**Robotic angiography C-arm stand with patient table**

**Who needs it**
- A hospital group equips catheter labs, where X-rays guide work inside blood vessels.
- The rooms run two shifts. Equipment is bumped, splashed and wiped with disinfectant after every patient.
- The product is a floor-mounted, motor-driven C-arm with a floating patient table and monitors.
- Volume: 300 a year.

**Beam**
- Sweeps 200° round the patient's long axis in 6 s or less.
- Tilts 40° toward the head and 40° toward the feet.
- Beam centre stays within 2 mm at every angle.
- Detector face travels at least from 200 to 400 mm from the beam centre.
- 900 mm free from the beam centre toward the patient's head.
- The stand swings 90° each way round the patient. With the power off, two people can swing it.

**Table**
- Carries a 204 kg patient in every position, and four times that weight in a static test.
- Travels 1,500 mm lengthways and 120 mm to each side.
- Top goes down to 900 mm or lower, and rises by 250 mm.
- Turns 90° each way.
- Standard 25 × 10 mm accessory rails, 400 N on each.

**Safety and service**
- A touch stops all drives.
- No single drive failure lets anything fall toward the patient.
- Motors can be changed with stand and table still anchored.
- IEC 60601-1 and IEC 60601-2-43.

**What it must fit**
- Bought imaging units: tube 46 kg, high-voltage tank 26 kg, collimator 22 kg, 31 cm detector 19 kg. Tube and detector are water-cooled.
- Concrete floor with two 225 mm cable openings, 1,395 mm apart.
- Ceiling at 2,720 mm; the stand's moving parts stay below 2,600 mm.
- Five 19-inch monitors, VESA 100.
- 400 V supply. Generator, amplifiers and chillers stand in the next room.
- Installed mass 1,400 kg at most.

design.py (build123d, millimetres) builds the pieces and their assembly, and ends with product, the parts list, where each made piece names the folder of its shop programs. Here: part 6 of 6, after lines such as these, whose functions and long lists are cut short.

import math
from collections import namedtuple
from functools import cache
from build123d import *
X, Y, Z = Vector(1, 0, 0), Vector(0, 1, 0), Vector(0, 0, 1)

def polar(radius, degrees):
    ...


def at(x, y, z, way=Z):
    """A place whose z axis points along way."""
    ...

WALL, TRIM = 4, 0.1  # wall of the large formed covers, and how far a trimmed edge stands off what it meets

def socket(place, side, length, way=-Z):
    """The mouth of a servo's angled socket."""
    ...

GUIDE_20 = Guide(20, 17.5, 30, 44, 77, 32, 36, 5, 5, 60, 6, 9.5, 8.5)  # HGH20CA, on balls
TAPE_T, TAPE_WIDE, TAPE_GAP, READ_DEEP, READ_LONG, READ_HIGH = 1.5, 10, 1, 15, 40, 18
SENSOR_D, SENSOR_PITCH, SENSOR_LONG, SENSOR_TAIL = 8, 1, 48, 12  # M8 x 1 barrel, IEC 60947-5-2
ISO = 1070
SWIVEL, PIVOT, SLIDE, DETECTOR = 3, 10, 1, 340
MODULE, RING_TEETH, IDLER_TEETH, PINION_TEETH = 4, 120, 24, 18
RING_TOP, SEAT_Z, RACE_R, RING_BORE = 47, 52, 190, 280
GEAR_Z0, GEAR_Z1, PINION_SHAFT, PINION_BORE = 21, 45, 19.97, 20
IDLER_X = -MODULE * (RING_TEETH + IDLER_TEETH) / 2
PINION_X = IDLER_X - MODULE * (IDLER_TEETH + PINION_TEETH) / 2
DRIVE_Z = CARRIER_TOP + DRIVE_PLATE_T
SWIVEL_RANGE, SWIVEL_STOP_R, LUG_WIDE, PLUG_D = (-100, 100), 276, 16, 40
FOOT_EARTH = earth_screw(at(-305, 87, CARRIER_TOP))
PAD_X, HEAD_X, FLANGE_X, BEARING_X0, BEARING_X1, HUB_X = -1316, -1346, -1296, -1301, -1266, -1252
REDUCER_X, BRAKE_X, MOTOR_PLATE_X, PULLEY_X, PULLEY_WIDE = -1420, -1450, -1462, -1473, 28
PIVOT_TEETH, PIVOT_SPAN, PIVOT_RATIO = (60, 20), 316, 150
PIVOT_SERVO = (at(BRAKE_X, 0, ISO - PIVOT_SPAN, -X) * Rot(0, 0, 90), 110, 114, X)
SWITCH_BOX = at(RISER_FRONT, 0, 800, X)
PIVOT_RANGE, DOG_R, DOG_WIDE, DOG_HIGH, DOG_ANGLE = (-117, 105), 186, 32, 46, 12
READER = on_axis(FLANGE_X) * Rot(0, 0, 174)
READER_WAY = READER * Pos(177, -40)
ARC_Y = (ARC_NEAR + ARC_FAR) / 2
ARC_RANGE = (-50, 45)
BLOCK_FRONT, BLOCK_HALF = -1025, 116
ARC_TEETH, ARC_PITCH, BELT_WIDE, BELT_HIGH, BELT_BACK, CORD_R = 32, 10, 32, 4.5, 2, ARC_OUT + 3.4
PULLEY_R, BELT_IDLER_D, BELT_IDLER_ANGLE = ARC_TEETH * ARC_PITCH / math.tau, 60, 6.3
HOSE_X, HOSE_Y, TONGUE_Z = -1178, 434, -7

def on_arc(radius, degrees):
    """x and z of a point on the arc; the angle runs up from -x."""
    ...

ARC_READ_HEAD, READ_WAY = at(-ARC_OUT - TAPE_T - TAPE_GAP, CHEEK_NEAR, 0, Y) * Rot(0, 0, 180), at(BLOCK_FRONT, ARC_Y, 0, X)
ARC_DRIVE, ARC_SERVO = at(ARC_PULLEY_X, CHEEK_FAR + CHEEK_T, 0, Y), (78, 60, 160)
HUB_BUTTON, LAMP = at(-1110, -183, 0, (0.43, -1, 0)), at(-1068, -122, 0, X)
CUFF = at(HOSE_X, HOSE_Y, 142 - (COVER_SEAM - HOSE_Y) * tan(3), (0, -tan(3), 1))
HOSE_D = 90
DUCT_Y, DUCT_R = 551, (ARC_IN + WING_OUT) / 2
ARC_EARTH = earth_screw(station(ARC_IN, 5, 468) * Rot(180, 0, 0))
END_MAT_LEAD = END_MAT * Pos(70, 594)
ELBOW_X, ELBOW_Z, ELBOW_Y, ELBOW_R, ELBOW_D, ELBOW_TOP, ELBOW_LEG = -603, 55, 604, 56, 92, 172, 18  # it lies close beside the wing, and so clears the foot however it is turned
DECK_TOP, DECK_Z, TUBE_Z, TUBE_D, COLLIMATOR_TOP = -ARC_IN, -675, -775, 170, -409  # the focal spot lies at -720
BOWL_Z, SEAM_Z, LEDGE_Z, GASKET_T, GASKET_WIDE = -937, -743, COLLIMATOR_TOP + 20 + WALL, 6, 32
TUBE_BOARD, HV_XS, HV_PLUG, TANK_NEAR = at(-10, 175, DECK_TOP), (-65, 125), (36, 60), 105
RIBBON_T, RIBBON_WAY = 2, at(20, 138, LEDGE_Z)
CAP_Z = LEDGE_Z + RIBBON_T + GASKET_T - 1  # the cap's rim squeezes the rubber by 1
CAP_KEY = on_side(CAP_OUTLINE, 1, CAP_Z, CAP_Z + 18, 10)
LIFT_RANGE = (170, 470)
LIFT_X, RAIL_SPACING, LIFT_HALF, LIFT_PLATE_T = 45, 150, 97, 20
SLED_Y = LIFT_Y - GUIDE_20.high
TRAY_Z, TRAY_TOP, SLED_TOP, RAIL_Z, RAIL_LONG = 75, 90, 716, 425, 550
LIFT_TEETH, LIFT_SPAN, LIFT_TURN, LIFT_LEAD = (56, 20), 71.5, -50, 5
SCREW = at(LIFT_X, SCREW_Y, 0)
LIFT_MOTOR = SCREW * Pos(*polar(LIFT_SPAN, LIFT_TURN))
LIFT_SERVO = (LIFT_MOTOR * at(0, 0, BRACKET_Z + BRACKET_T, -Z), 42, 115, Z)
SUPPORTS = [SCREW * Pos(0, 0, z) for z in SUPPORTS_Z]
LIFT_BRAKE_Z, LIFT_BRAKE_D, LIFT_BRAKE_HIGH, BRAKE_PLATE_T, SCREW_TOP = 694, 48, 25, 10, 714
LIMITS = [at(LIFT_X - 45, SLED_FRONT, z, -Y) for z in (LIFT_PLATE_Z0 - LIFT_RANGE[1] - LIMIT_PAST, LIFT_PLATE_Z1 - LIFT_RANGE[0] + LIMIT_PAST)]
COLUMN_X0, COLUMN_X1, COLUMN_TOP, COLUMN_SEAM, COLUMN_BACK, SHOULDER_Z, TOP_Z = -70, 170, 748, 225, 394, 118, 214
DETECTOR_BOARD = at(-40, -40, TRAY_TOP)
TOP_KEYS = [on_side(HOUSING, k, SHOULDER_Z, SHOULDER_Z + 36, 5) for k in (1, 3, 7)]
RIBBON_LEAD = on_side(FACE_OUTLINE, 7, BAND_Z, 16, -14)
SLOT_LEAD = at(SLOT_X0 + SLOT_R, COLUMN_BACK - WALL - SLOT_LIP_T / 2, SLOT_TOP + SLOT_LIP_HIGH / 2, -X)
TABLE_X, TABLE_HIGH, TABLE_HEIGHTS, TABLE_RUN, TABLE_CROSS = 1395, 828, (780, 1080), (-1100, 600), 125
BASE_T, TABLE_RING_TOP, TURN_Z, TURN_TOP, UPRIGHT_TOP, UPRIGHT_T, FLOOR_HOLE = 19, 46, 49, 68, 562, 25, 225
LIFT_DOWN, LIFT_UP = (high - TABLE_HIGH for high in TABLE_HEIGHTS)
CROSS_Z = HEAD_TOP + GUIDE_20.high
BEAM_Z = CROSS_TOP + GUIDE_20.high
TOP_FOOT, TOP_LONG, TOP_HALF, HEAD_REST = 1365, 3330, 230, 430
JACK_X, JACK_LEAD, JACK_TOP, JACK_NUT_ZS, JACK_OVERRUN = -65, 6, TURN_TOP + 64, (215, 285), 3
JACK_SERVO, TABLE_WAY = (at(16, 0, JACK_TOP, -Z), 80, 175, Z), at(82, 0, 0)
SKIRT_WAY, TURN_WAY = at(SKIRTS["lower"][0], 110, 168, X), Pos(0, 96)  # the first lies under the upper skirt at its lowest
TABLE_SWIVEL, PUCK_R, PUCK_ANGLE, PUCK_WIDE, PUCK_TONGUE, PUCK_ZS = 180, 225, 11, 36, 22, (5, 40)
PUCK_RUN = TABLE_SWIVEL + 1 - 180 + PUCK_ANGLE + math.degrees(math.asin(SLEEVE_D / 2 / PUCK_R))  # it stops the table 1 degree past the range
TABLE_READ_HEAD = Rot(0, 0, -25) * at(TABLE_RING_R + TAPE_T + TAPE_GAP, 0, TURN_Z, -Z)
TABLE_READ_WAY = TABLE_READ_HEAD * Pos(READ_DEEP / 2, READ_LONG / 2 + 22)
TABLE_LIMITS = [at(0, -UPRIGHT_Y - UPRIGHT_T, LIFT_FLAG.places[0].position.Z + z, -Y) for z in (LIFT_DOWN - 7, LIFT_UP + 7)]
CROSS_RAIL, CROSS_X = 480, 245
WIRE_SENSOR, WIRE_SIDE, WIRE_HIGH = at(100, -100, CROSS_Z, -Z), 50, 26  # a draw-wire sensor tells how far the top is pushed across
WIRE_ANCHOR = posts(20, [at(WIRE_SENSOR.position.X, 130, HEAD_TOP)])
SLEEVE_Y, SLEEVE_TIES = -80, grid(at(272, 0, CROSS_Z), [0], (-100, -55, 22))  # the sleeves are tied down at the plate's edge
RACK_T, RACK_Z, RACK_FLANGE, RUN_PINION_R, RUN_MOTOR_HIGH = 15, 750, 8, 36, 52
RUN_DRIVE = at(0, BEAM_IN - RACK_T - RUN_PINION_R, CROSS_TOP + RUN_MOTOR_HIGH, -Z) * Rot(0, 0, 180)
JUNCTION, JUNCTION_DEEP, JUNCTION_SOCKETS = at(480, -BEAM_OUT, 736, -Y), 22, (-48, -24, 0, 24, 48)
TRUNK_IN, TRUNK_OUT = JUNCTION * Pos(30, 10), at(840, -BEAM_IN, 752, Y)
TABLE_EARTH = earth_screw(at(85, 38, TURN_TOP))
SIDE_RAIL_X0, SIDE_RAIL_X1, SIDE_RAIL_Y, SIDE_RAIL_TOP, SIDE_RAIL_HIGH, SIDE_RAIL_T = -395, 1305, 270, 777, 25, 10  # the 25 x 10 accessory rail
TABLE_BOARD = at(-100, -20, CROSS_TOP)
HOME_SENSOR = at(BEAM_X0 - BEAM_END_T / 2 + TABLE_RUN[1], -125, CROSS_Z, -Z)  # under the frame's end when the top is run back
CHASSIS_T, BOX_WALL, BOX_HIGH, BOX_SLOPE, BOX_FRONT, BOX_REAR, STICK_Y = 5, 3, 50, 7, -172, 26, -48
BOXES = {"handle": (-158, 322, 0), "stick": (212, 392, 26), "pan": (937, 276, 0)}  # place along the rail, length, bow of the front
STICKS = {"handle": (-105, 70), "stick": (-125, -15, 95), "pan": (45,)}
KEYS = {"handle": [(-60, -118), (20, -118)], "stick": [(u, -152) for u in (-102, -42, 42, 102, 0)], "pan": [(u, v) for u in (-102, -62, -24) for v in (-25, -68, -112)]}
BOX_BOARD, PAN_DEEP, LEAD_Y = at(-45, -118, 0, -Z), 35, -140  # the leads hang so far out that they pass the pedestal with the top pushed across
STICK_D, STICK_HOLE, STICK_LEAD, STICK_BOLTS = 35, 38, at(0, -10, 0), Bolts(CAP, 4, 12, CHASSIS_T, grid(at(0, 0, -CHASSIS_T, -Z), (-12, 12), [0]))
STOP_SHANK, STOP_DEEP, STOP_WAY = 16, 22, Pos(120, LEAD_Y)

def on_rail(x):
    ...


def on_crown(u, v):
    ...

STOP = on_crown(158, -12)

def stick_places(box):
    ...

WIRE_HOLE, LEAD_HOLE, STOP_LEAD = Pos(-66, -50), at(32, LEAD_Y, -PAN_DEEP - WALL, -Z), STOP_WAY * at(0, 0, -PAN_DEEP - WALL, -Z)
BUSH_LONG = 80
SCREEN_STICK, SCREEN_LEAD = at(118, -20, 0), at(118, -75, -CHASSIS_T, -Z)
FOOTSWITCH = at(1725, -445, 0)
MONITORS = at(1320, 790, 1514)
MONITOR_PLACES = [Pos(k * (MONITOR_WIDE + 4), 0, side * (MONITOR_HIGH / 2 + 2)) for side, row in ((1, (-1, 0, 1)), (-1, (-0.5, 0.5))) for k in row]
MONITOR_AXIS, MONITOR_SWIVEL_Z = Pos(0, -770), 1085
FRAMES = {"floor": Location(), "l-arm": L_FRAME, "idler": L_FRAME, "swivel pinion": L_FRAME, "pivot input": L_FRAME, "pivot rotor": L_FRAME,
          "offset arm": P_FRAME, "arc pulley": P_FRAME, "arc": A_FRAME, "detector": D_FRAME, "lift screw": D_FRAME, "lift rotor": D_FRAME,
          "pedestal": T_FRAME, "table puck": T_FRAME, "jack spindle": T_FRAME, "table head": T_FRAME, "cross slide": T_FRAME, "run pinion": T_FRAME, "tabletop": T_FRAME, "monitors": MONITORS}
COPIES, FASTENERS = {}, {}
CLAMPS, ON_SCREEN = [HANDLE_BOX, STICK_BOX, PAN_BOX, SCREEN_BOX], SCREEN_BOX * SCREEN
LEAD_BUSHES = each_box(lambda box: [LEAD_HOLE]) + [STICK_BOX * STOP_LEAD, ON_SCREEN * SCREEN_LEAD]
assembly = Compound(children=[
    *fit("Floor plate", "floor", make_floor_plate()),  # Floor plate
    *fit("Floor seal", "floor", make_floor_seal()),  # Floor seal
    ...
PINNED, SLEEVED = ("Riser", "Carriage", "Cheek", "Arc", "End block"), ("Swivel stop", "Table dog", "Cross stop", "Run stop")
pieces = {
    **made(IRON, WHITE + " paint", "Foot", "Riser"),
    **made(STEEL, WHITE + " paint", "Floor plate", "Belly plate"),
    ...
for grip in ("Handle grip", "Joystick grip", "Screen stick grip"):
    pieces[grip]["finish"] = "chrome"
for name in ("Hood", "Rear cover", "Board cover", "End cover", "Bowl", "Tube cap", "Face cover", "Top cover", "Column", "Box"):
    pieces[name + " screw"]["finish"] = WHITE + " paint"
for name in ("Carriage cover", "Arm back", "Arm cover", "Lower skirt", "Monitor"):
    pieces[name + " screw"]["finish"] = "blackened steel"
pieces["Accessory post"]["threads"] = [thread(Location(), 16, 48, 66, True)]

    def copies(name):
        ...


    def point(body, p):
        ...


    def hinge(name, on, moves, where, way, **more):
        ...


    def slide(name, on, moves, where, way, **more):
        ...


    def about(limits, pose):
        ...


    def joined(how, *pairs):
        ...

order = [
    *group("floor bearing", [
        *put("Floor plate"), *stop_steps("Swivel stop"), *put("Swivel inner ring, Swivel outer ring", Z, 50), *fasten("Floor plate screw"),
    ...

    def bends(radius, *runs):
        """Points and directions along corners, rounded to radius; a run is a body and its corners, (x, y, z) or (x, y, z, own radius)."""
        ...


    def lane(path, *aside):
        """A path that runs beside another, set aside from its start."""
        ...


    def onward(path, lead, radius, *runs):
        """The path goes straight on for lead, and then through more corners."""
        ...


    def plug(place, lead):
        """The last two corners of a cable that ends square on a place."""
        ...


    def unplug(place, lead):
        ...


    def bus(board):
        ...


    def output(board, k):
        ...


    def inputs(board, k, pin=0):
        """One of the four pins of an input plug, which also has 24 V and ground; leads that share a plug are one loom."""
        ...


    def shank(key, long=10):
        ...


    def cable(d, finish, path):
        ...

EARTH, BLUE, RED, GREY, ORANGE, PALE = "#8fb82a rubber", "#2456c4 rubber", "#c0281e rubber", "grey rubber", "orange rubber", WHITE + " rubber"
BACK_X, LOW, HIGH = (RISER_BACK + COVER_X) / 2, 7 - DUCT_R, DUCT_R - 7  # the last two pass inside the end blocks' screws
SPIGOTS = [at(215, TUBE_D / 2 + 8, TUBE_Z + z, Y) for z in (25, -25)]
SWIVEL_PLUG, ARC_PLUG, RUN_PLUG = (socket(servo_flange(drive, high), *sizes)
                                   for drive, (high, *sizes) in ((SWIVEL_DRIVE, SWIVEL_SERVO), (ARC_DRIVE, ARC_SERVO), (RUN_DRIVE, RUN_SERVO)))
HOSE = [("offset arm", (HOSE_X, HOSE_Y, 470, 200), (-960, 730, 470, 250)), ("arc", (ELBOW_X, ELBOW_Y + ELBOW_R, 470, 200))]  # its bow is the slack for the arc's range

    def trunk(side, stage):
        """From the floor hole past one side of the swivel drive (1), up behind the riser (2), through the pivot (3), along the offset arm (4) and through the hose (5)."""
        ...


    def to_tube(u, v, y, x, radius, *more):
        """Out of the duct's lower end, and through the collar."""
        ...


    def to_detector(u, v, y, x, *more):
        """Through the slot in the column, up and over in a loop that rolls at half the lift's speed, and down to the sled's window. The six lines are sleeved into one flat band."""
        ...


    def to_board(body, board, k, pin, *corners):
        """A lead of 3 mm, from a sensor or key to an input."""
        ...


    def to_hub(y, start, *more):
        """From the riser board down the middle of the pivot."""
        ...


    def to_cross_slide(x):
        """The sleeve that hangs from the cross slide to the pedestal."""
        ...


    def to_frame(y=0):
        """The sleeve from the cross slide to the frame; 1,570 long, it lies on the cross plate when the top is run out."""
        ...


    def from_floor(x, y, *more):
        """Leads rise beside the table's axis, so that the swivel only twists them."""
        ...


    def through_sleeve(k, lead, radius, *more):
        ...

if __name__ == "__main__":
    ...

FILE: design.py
    def to_junction(k, y):
        """On through the frame's sleeve, and inside the near beam."""
        (x, _, z), end = TRUNK_OUT.position, TRUNK_IN * Pos(0, y * 0.7)
        return through_sleeve(k, 55, 18.2, (215, SLEEVE_Y + y, 704), (255, SLEEVE_Y + y, 704)) + onward(to_frame(y), 30 - y, 19, ("tabletop", (x + y, -186, z), *plug(end, -49)))

    def to_cabinet(k, *corners):
        """From a sensor on the pedestal down through the turn plate."""
        x, y = 7 * k, -TURN_WAY.position.Y
        return cable(3, GREY, bends(10, *from_floor(x, y, (x, y, 82), (x + 20, -133, 82 + 4 * k), *corners)))

    def in_box(box, radius, *corners):
        return bends(radius, ("tabletop", *((on_rail(BOXES[box][0]) * Pos(Vector(c))).position for c in corners)))

    KEY_PLUGS, STICK_PLUGS = {"handle": (1, 1), "stick": (1, 1, 1, 1, 2), "pan": (0, 0, 0, 1, 1, 1, 2, 2, 2)}, {"handle": (0, 3), "stick": (0, 2, 3), "pan": (3,)}
    UNDER_CHASSIS = bus(BOX_BOARD).position.Z

    def key_lead(box, k):
        hole = WIRE_HOLE * Pos(*polar(6, 40 * k + 180))
        return in_box(box, 6.5, *unplug(shank(on_crown(*KEYS[box][k]), 6), 12), hole.position + Z * 13, hole.position + Z * UNDER_CHASSIS,
                      *plug(inputs(BOX_BOARD, KEY_PLUGS[box][k], 3 - k % 4), 12))

    def stick_lead(box, k):
        start = (stick_places(box)[k] * STICK_LEAD).position
        return in_box(box, 9.5, start, start + Z * (UNDER_CHASSIS - CHASSIS_T), *plug(inputs(BOX_BOARD, STICK_PLUGS[box][k]), 14))

    def under_table(inside, k, low, socket_number):
        """A control's lead goes through its bush, hangs in a loop outside the pedestal's reach, and is plugged into the junction box."""
        a, end = (LEAD_BUSHES[k] * Pos(0, 0, BUSH_LONG + 45)).position, JUNCTION * Pos(JUNCTION_SOCKETS[socket_number], 0, JUNCTION_DEEP)
        x, y = end.position.X, -SIDE_RAIL_Y + LEAD_Y - 10
        return inside + bends(30, ("tabletop", (LEAD_BUSHES[k] * Pos(0, 0, BUSH_LONG)).position, a, ((a.X + x) / 2, y, low, min(150, abs(x - a.X) / 3)), (x, y, 610), (x, y, 690),
                                   (x, -335, 690), *plug(end, 36)))

    # Supply rails, all from the positioner and generator cabinets, which are left out:
    #   400 V three-phase, 125 A breaker: the X-ray generator, which feeds the tank with 100 kW peak and 3.2 kW mean through 3 x 6 mm2
    #   400 V three-phase, 16 A breaker: behind the stop contactors, the six servo amplifiers
    #   230 V, 10 A breaker: the monitors
    #   24 V, 12 A, each branch fused: brakes, collimator, detector, touchscreen and the seven node boards (1 A at most, and a 1.5 A fuse on each)
    # Foot, arc and pedestal each have an earth wire and a screw for it. The other links are earthed through their motors' cables, the table's frame through the junction box.
    # Two chillers, also left out, pump water through the tube and the detector.
    # Each servo has one hybrid cable from its amplifier, with phases, earth, encoder and the motor's own brake:
    #   swivel 200 W, 4 A peak, 4 x 0.75 mm2; pivot 1 kW, 9 A peak, 4 x 1.5 mm2; arc 400 W, 6 A peak, 4 x 1 mm2;
    #   detector lift 150 W, 3 A peak, 4 x 0.5 mm2; table lift 750 W, 7 A peak, 4 x 1 mm2; table run 100 W, 2 A peak, 4 x 0.5 mm2.
    # The pivot brake (1.3 A) and the lift brake (0.35 A) hang on their amplifiers' brake outputs, and are shut whenever their axis rests.
    # The table's swivel brake (0.5 A) hangs on an output of the controller, and opens only while its key on the panning box is held.
    # Pivot encoder, arc read head and the lift brake's encoder go to their amplifiers' second encoder inputs, and the table's two limit sensors to its amplifier's limit inputs.
    # The table's read head and the footswitch go to the controller.
    # The stop button's two channels have a red lead and a socket of their own, and run through no board to the safety relay. That drops the contactors and the brakes' supply.
    # A bus cable (24 V and RS-485) of its own reaches each node board, which ends it with 120 ohm.
    # The junction box's repeater hub drives a line of its own to each of the three boxes and to the touchscreen. Of a board's 16 inputs and 2 outputs:
    #   Riser board: hub button; hub lamp.   Tube board: cap ribbon, cover foil, bowl foil, end mat.
    #   Detector board: 2 end sensors, column mat, slot ribbon, proximity foil, rim foil, rim ribbon, 3 rocker keys (13 inputs).
    #   Table board: home sensor, cross sensor; both cross brakes (0.4 A each), open only while the panning handle is pressed.
    #   Control boards: handle box 9 inputs (handle 2, joystick 3, keys 4), joystick box 14 (joysticks 9, keys 5), panning box 10 (keys 9, handle 1).
    # All seven boards are alike, and the sockets that a place has no use for stay spare. The lead of a key, stick, mat, ribbon or sensor has two or more cores.
    cables = [
        *(cable(10, BLUE, to_tube(u, -18, y, x, 31, (x, 336 + u, LOW), (215, 336 + u, spigot.position.Z), spigot.position))
          for u, y, x, spigot in zip((-6, 6), (545, 568), (86, 111), SPIGOTS)),  # cooling water, in and out
        cable(11, RED, to_tube(6, -6, 556, 99, 34, (99, 358, LOW), (104, 308, -706), (104, 240, -706))),  # tube supply
        cable(8, RED, bends(25, ("arc", (30, 150, -850), (30, 150, -882), (30, 50, -882), (30, 50, TUBE_Z - 68)))),  # from the tank to the anode's rotor
        cable(6, BLUE, to_tube(-6, -6, 537, 76, 22, (76, 345, LOW), (76, 310, -636), (76, 105, -636))),  # collimator
        cable(5, GREY, to_tube(17, -6, 531, 68, 18, (68, 345, LOW), (68, 310, -640), *plug(bus(TUBE_BOARD), 32))),  # bus to the tube board
        to_board("arc", TUBE_BOARD, 3, 0, *unplug(RIBBON_WAY, -200)),  # cap ribbon
        to_board("arc", TUBE_BOARD, 0, 0, (-37, 183, -510), (-37, 124, -510)),  # cover foil
        to_board("arc", TUBE_BOARD, 1, 0, (-60, 25, BOWL_Z + WALL + 1), (-60, 25, -900), (-152, 110, -870), (-152, 114, -640), (-45, 114, -640)),  # bowl foil
        to_board("arc", TUBE_BOARD, 2, 0, *unplug(END_MAT_LEAD, 28), *((x, 581, z, 300) for x, z in (on_arc(DUCT_R + 0.8, a) for a in range(90, -91, -9))), (120, 581, LOW),
                 (120, 345, LOW), (120, 310, -646), (120, 122, -646), (30, 122, -646)),  # end mat
        cable(4, EARTH, bends(30, ("floor", (0, 40, 0), (0, 40, 8)), ("l-arm", (0, 40, 60), (-110, 55, 60), (-200, 87, 62),
            *plug(FOOT_EARTH.places[0] * at(4.3, 0, 2.5, X), 40)))),  # earth of the foot
        cable(4, EARTH, onward(lane(trunk(1, 5), -15, -3), 78, 14, ("arc", *plug(ARC_EARTH.places[0] * Pos(0, 0, 5), 30)))),  # earth of the arc
        cable(4, EARTH, bends(12.5, *from_floor(85, 9, (85, 9, 96), *plug(TABLE_EARTH.places[0] * Pos(0, 0, 5), 23)))),  # earth of the table, inside the column
        *(cable(6, BLUE, to_detector(u, 5, y, x, (x, 190, 138), (end, 90, 124), (end, 16, 124), (end, 16, TRAY_TOP + 4)))
          for u, y, x, end in ((-16, 534, 69, 70), (16, 540.5, 75.5, 100))),  # the detector's cooling water, in and out
        cable(8, BLUE, to_detector(-8, 5, 548, 83, (83, 190, 138), (85, 0, 138), (85, 0, TRAY_TOP + 4))),  # detector supply and image
        cable(7, ORANGE, to_detector(1, 5, 556, 91, (91, 200, 138), (123, 140, 146), (123, 140, 205), *plug(socket(*LIFT_SERVO), 25))),  # lift motor
        cable(5, GREY, to_detector(9, 5, 562.5, 97.5, (97.5, 205, 138), (36, 90, 138), *plug(bus(DETECTOR_BOARD), 30))),  # bus to the detector board
        cable(5, GREY, to_detector(17, 13, 568, 103, (103, 208, 138, 16), (123, 205, 172, 16), (123, 205, 640), (105, 200, 708, 16),
                                   (SCREW * Pos(LIFT_BRAKE_D / 2, 0, 708)).position)),  # lift brake
        to_board("detector", DETECTOR_BOARD, 0, 0, *unplug(LIMITS[0] * Pos(0, 0, SENSOR_TAIL), 14), (-10, 120, 104), (-102, 40, 104), (-102, -87, 104)),  # lower end sensor
        to_board("detector", DETECTOR_BOARD, 0, 1, *unplug(LIMITS[1] * Pos(0, 0, SENSOR_TAIL), 14), (-10, 190, 330), (-20, 120, 150), (-106, 60, 108), (-106, -88, 105)),  # upper
        to_board("detector", DETECTOR_BOARD, 0, 2, (24, 280, SHOULDER_Z), (24, 280, 134), (24, 180, 134), (-20, 110, 110), (-110, 40, 104), (-110, -89, 104)),  # column mat
        to_board("detector", DETECTOR_BOARD, 0, 3, *unplug(SLOT_LEAD, 19), (-12, 386, 134), (18, 300, 134), (18, 180, 134), (-24, 110, 114), (-114, 40, 104),
                 (-114, -90, 104)),  # slot ribbon
        to_board("detector", DETECTOR_BOARD, 1, 0, (-209, 0, 2 + WALL), (-209, 0, 104), (-120, -95, 104)),  # proximity foil
        to_board("detector", DETECTOR_BOARD, 1, 1, (-245.4, -20, 102), (-200, -20, 102), (-124, -99, 104)),  # rim foil
        to_board("detector", DETECTOR_BOARD, 1, 2, *unplug(RIBBON_LEAD * at(0, 0, 0, -Z), 17), (-215, 6, 108), (-128, -103, 108)),  # rim ribbon
        *(to_board("detector", DETECTOR_BOARD, k, pin, *unplug(shank(key), 14), *run)
          for key, k, pin, run in zip(TOP_KEYS, (2, 3, 2), (2, 0, 0), ([(-31, -130, 110)], [(120, -100, 130)], [(-120, -100, 130)]))),  # lift keys
        cable(3, GREY, bends(10, ("arc", *unplug(shank(CAP_KEY), 14), (0, -68, CAP_Z + 14), (0, -68, COLLIMATOR_TOP)))),  # collimator key
        cable(8, ORANGE, onward(lane(trunk(1, 4), -5, 15), 60, 27, ("offset arm", (HOSE_X, 470, ARC_PLUG.position.Z), *plug(ARC_PLUG, ARC_PLUG.position.X - HOSE_X)))),  # arc motor
        cable(4, GREY, onward(lane(trunk(1, 4), 6, 15), 90, 14, ("offset arm", (HOSE_X + 25, ARC_Y, 0), (BLOCK_FRONT + 50, ARC_Y, 0), (-900, 404, 0),
                                                                 *plug(ARC_READ_HEAD * at(READ_DEEP, 0, 7, X), 30)))),  # arc read head
        cable(4, GREY, to_hub(4, unplug(output(SWITCH_BOX, 1), 14), (-1160, 4, -25), (-1094, -60, 0), *plug(shank(LAMP, 8), 18))),  # hub lamp
        cable(4, GREY, to_hub(-4, [*unplug(inputs(SWITCH_BOX, 0), 13.5), (-1304, -63, 755.5), (-1304, -63, 790)], (-1130, -4, -25), (-1096, -135, 25), *plug(shank(HUB_BUTTON, 14), 16))),  # hub button
        cable(8, ORANGE, onward(lane(trunk(1, 1), 0, 26), 230, 25, ("l-arm", (-720, 98, 96), *plug(SWIVEL_PLUG, 720 + SWIVEL_PLUG.position.X)))),  # swivel motor
        cable(10, ORANGE, onward(lane(trunk(1, 2), -11, 23), 70, 33, ("l-arm", (-1440, 40, 560), *plug(socket(*PIVOT_SERVO), 110)))),  # pivot motor
        cable(5, GREY, onward(lane(trunk(1, 2), 10, 24), 200, 17, ("l-arm", (-1480, 112, 720), (-1435, 118, 860), (-1435, 120, ISO), (-1435, 98, ISO)))),  # pivot brake
        cable(5, GREY, onward(lane(trunk(1, 2), 10, 31), 100, 16, ("l-arm", (-1400, 80, 660), (-1375, 80, 800), *plug(bus(SWITCH_BOX), 34)))),  # bus to the riser board
        cable(4, GREY, onward(lane(trunk(1, 2), 16, 22), 90, 13, ("l-arm", (-1440, -100, 650), (-1365, -120, 760), (-1365, -120, 900), (-1380, -128, ISO),
                                                                  (-1380, -120, READER_WAY.position.Z), (READER_WAY * Pos(0, 0, -1380 - FLANGE_X)).position,
                                                                  *plug(READER * at(177, -18, 25, -Y), 22)))),  # pivot encoder
        cable(HOSE_D, PALE, bends(200, ("offset arm", (CUFF * Pos(0, 0, 25)).position), *HOSE, ("arc", (ELBOW_X, ELBOW_Y + ELBOW_R, ELBOW_TOP + 1)))),  # corrugated hose
        cable(8, ORANGE, bends(24.3, *from_floor(80, -2, (80, -2, 150), *plug(socket(*JACK_SERVO), 30)))),  # table jack
        cable(4, GREY, bends(13, ("floor", (TABLE_X - 18, 0, 0), (TABLE_X - 18, 0, 36)), ("pedestal", (-115, 0, 36)))),  # table swivel brake
        *(to_cabinet(k, (190, -133, 82 + 4 * k), (190, -183, 82 + 4 * k), (60, -196, 110), *plug(limit * Pos(0, 0, SENSOR_TAIL), 13))
          for k, limit in enumerate(TABLE_LIMITS)),  # table limit sensors
        to_cabinet(-1, (TABLE_READ_WAY * Pos(0, 0, TURN_Z - 82)).position, *plug(TABLE_READ_HEAD * at(READ_DEEP / 2, READ_LONG / 2, 5, Y), 22)),  # table read head
        cable(7, ORANGE, through_sleeve(18, 80, 22, *plug(RUN_PLUG, 190 - RUN_PLUG.position.X))),  # table run motor
        cable(6, GREY, through_sleeve(8, 150, 22, *plug(bus(TABLE_BOARD), 40))),  # bus to the table board
        cable(6, GREY, to_junction(-8, -5)),  # bus to the controls
        cable(5, RED, to_junction(-18, 5)),  # the stop circuit's two channels
        cable(4, GREY, bends(13, ("cross slide", *unplug(output(TABLE_BOARD, 1), 25), (-196, 0, 704), (-196, 0, 655), (-CROSS_X + GUIDE_20.wide / 2, 0, 655)))),  # head-end cross brake
        cable(4, GREY, bends(13, ("cross slide", *unplug(output(TABLE_BOARD, 0), 24), (-170, -86, 698), (150, -56, 698), (196, 0, 698), (196, 0, 655),
                                  (CROSS_X - GUIDE_20.wide / 2, 0, 655)))),  # foot-end cross brake
        to_board("cross slide", TABLE_BOARD, 0, 0, *unplug(HOME_SENSOR * Pos(0, 0, SENSOR_TAIL), 12), (-205, -118, 646), (-196, -10, 646), (-196, -10, 698), (-180, -67, 704)),  # home sensor
        to_board("cross slide", TABLE_BOARD, 3, 0, *unplug(WIRE_SENSOR * at(WIRE_SIDE / 2, 0, 13, X), 40), (191, -5, 657), (191, -5, 696), (130, -67, 696)),  # cross sensor
        cable(1, "steel", bends(3, ("cross slide", (WIRE_SENSOR * Pos(0, -WIRE_SIDE / 2, 14)).position), ("table head", (WIRE_ANCHOR.places[0] * Pos(0, -4, 16)).position))),  # its wire
        *(cable(25, PALE, to_cross_slide(x)) for x in (-13, 13)),  # sleeves from the pedestal
        cable(25, GREY, to_frame()),  # sleeve to the frame
        *(cable(6, PALE, under_table(in_box(box, 18.2, *unplug(bus(BOX_BOARD), 13), *plug(LEAD_HOLE, -PAN_DEEP - WALL - UNDER_CHASSIS)), k, low, n))
          for k, (box, low, n) in enumerate(zip(BOXES, (480, 520, 500), (0, 1, 4)))),  # leads of the boxes
        cable(6, RED, under_table(in_box("stick", 19, *unplug(STOP * at(0, -STOP_SHANK / 2, -16, -Y), 30), *plug(STOP_LEAD, -PAN_DEEP - WALL - 21)), 3, 540, 2)),  # stop button
        cable(6, PALE, under_table(bends(19, ("tabletop", *((LEAD_BUSHES[4] * Pos(x, 0, z)).position for x, z in ((-41, -27), (0, -27), (0, 0))))), 4, 530, 3)),  # touchscreen
        *(cable(2, GREY, key_lead(box, k)) for box in BOXES for k in range(len(KEYS[box]))),  # keys
        *(cable(3, GREY, stick_lead(box, k)) for box in BOXES for k in range(len(STICKS[box]))),  # sticks
        cable(3, GREY, bends(9.5, ("tabletop", *unplug(ON_SCREEN * SCREEN_STICK * at(-STICK_D / 2, 0, 14, -X), 23)))),  # stick beside the screen
        cable(8, GREY, bends(45, ("floor", *unplug(FOOTSWITCH * at(60, 108, 14, Y), 55), (1890, -240, 4), (1830, -110, 4), (1630, -230, 4), (1680, -320, 10),
                                  (1800, -290, 12), (1800, 10, 12), (TABLE_X + 280, 20, 12)))),  # footswitch
        *(cable(6, "black rubber", bends(20, ("monitors", (0, 120, 402), (0, 120, p.position.Z - 90), (p.position.X + 110, 60, p.position.Z - 90),
            (p.position.X + 110, 0, p.position.Z - 90))))
          for p in MONITOR_PLACES),  # monitors
    ]

    # As on any such system, the controller lets stand and table use their whole ranges only when they are clear of each other.
    TABLE_AWAY, BEAM_UPRIGHT = {"table lift": LIFT_UP, "table run": TABLE_RUN[1]}, {"pivot": -PIVOT}
    product = {
        "name": "Robotic angiography C-arm stand with patient table",
        "yearly": 300,
        "pieces": pieces,
        "bodies": {body: [c for name in COPIES if COPIES[name][0] == body for c in copies(name)] for body in FRAMES},
        "joins": [
            *joined("press", ("Idler bearing inner ring", "Idler pin"), ("Idler bearing outer ring", "Idler gear"), ("Foot plug", "Foot"),
                    *((f"{joint} {pin}", seat) for joint, seat in zip(PINNED, ("Foot", "Offset arm", "Carriage block", "Arc")) for pin in ("dowel", "diamond pin")),
                    *(pair for pin in ("dowel", "diamond pin") for pair in zip(copies("End block " + pin), copies("End block"))),
                    ("Pivot stop dowel", "Pivot housing"), ("Dog dowel", "Offset arm"),
                    *(pair for name in SLEEVED for pair in zip(copies(name + " sleeve"), copies(name))),
                    *zip(copies("Lead bush"), ("Handle box pan", "Joystick box pan", "Panning box pan", "Joystick box pan", "Screen back"))),
            *joined("glue", ("Floor seal", "Floor plate"), ("Drum band", "Pivot housing"), ("Pivot encoder ring", "Pivot hub"), ("Arc motor cover", "Carriage far cover"),
                    ("Hose cuff", "Carriage near cover"), ("Hub lamp", "Arm front cover"), ("Hub button", "Arm front cover"),
                    ("Inner track", "Arc"), ("Outer track", "Arc"), ("Side track", "Arc"), ("Arc tape", "Arc"), ("Hose saddle", "Arc"), ("Hose elbow", "Hose saddle"),
                    ("End mat", "Upper end cover"), ("End bumper", "End mat"), ("Notch collar", "End block-2"), ("Bowl foil", "Tube bowl"), ("Cover foil", "Tube cover"),
                    ("Cap ribbon", "Tube cover"), ("Cap bumper", "Cap ribbon"), ("Cap key", "Tube cap"), ("Lift buffer", "Screw support-2"),
                    ("Proximity foil", "Detector face cover"), ("Rim ribbon", "Detector face cover"), ("Lower bumper", "Detector face cover"),
                    ("Upper bumper", "Detector top cover"), ("Rim foil", "Upper bumper"), ("Lift key", "Detector top cover"),
                    ("Column front cover", "Column back cover"), ("Slot ribbon", "Column back cover"),
                    ("Column mat", "Column back cover"), ("Column bumper", "Column mat"), ("Table tape", "Table outer ring"),
                    *zip(copies("Lid post"), (box + " box lid" for box in ("Handle", "Joystick", "Panning") for _ in range(2))),
                    ("Bezel post", "Screen bezel"), ("Screen bumper", "Screen bezel"),
                    ("Rocker key", "Handle box lid"), ("Oval key", "Joystick box lid"), ("Middle key", "Joystick box lid"), ("Small key", "Panning box lid")),
            *joined("rests", ("Mattress", "Tabletop")),
        ],
        "joints": [
            hinge("swivel", "floor", "l-arm", (0, 0, SEAT_Z), Z, range=about(SWIVEL_RANGE, SWIVEL), after={"monitor arm": -40}),
            hinge("idler", "l-arm", "idler", (IDLER_X, 0, GEAR_Z0 + 8), Z),
            hinge("swivel pinion", "l-arm", "swivel pinion", (PINION_X, 0, DRIVE_Z), Z),
            hinge("pivot", "l-arm", "offset arm", (BEARING_X1, 0, ISO), X, range=about(PIVOT_RANGE, PIVOT), after=TABLE_AWAY),
            hinge("pivot input", "l-arm", "pivot input", (REDUCER_X, 0, ISO), X),
            hinge("pivot rotor", "l-arm", "pivot rotor", (BRAKE_X, 0, ISO - PIVOT_SPAN), X),
            hinge("arc", "offset arm", "arc", (0, ARC_Y, 0), Y, range=about(ARC_RANGE, SLIDE),
                  after={**TABLE_AWAY, **BEAM_UPRIGHT, "detector lift": LIFT_RANGE[1] - DETECTOR}),
            hinge("arc pulley", "offset arm", "arc pulley", ARC_DRIVE.position, Y),
            slide("detector lift", "arc", "detector", (LIFT_X, SLED_Y, 745), Z, range=about(LIFT_RANGE, DETECTOR)),
            hinge("lift screw", "detector", "lift screw", SUPPORTS[0].position, Z),
            hinge("lift rotor", "detector", "lift rotor", LIFT_MOTOR.position + Z * 210, Z),
            hinge("monitor arm", "floor", "monitors", (MONITORS * MONITOR_AXIS * Pos(0, 0, MONITOR_SWIVEL_Z)).position, Z, holds_by=["Ceiling arm-1", "Ceiling post-1"]),
            hinge("table swivel", "floor", "pedestal", (TABLE_X, 0, TURN_Z), Z, range=[-TABLE_SWIVEL, TABLE_SWIVEL], after={"table lift": 160},
                  holds_by=["Table inner ring-1", "Table outer ring-1"]),
            hinge("table puck", "floor", "table puck", (TABLE_X, 0, BASE_T), Z, range=[-PUCK_RUN, PUCK_RUN], lifts_off=True),
            slide("table lift", "pedestal", "table head", (0, 0, 480), Z, range=[LIFT_DOWN, LIFT_UP], after={"table run": TABLE_RUN[1], **BEAM_UPRIGHT}),
            hinge("jack spindle", "pedestal", "jack spindle", (JACK_X, 0, JACK_TOP - 8), Z),
            slide("table cross", "table head", "cross slide", (0, 0, CROSS_Z), Y, range=[-TABLE_CROSS, TABLE_CROSS], holds_by=["Cross brake-1", "Cross rail-1"]),
            slide("table run", "cross slide", "tabletop", (0, 0, BEAM_Z), X, range=TABLE_RUN, after={"table lift": 160, **BEAM_UPRIGHT, "swivel": 90 - SWIVEL}),
            hinge("run pinion", "cross slide", "run pinion", RUN_DRIVE.position, Z),
        ],
        "stops": [{"joint": "table cross", "at": side * TABLE_CROSS, "between": ["Cross dog-1", sleeve]} for side, sleeve in zip((-1, 1), copies("Cross stop sleeve"))],
        "followers": [{"joint": "table puck", "between": ["Table puck-1", "Table dog sleeve-1"], "pushed": True}],
        "couples": [
            {"follows": "idler", "drive": "swivel", "ratio": RING_TEETH / IDLER_TEETH, "between": ["Idler gear-1", "Swivel outer ring-1"]},
            {"follows": "swivel pinion", "drive": "idler", "ratio": -IDLER_TEETH / PINION_TEETH, "between": ["Swivel pinion-1", "Idler gear-1"]},
            {"follows": "pivot input", "drive": "pivot", "ratio": -PIVOT_RATIO, "between": ["Pivot reducer input-1", "Pivot reducer output-1"], "unit": True},
            {"follows": "pivot rotor", "drive": "pivot input", "between": ["Pivot small pulley-1", "Pivot large pulley-1"], "belt": "Pivot belt-1"},
            {"follows": "arc pulley", "drive": "arc", "ratio": CORD_R / PULLEY_R, "between": ["Arc pulley-1", "Arc belt-1"], "belt": "Arc belt loop-1"},
            {"follows": "lift screw", "drive": "detector lift", "ratio": 360 / LIFT_LEAD, "between": ["Ball screw-1", "Ball nut-1"], "unit": True},
            {"follows": "lift rotor", "drive": "lift screw", "between": ["Lift small pulley-1", "Lift large pulley-1"], "belt": "Lift belt-1"},
            {"follows": "jack spindle", "drive": "table lift", "ratio": -360 / JACK_LEAD, "between": ["Jack spindle-1", "Jack nut-1"], "unit": True},
            {"follows": "run pinion", "drive": "table run", "ratio": -math.degrees(1 / RUN_PINION_R), "between": ["Run pinion-1", "Rack-1"], "unit": True},
        ],
        "drives": [
            {"joint": "swivel", "by": ["Swivel gear motor-1", "Swivel motor shaft-1"], "rated": 400, "peak": 600, "speed": 10, "brake": True},
            {"joint": "pivot", "by": ["Pivot motor-1", "Pivot motor shaft-1"], "rated": 980, "peak": 2400, "speed": 40, "brake": True},
            {"joint": "arc", "by": ["Arc gear motor-1", "Arc motor shaft-1"], "rated": 900, "peak": 1400, "speed": 10, "brake": True},
            {"joint": "detector lift", "by": ["Lift motor-1", "Lift motor shaft-1"], "rated": 1000, "peak": 2000, "speed": 89, "brake": True},
            {"joint": "table lift", "by": ["Jack case-1", "Jack spindle-1"], "rated": 6000, "peak": 8000, "speed": 20, "brake": True},
            {"joint": "table run", "by": ["Run gear motor-1", "Run motor shaft-1"], "rated": 200, "peak": 400, "speed": 150, "brake": True},
        ],
        "tools": [{"on": "Detector face cover-1", "at": point("detector", (0, 0, 1)), "payload_kg": 0},
                  {"on": "Tabletop-1", "at": point("tabletop", (TOP_FOOT - TOP_LONG + 800, 0, TABLE_HIGH)), "payload_kg": 204}],  # at the patient's centre of mass
        "carries": [{"on": ["Tabletop-1"], "newtons": 2000}, {"on": ["Side rail-1"], "newtons": 400}],
        "cables": cables,
        "order": order,
        "show": [
            {"move": {"table lift": 150, "table run": -120, "detector lift": 100, "pivot": -PIVOT}, "seconds": 1.2},
            {"move": {"pivot": -75}, "seconds": 1.3},
            {"move": {"pivot": 50}, "seconds": 1.8},
            {"move": {"pivot": -PIVOT, "arc": -32, "swivel": -22}, "seconds": 1.3},
            {"move": {"arc": 22, "swivel": 6, "detector lift": 20, "table cross": -60}, "seconds": 1.4},
            {"move": {"arc": 0, "pivot": 0, "swivel": 0, "detector lift": 0, "table cross": 0, "table run": 0, "table lift": 0}, "seconds": 1.2},
        ],
        "stands": False,
        "mounted": ["Floor plate-1", "Table base-1", "Ceiling post-1"],
        "spec": {"grams": 1205000, "volts": 400},
    }
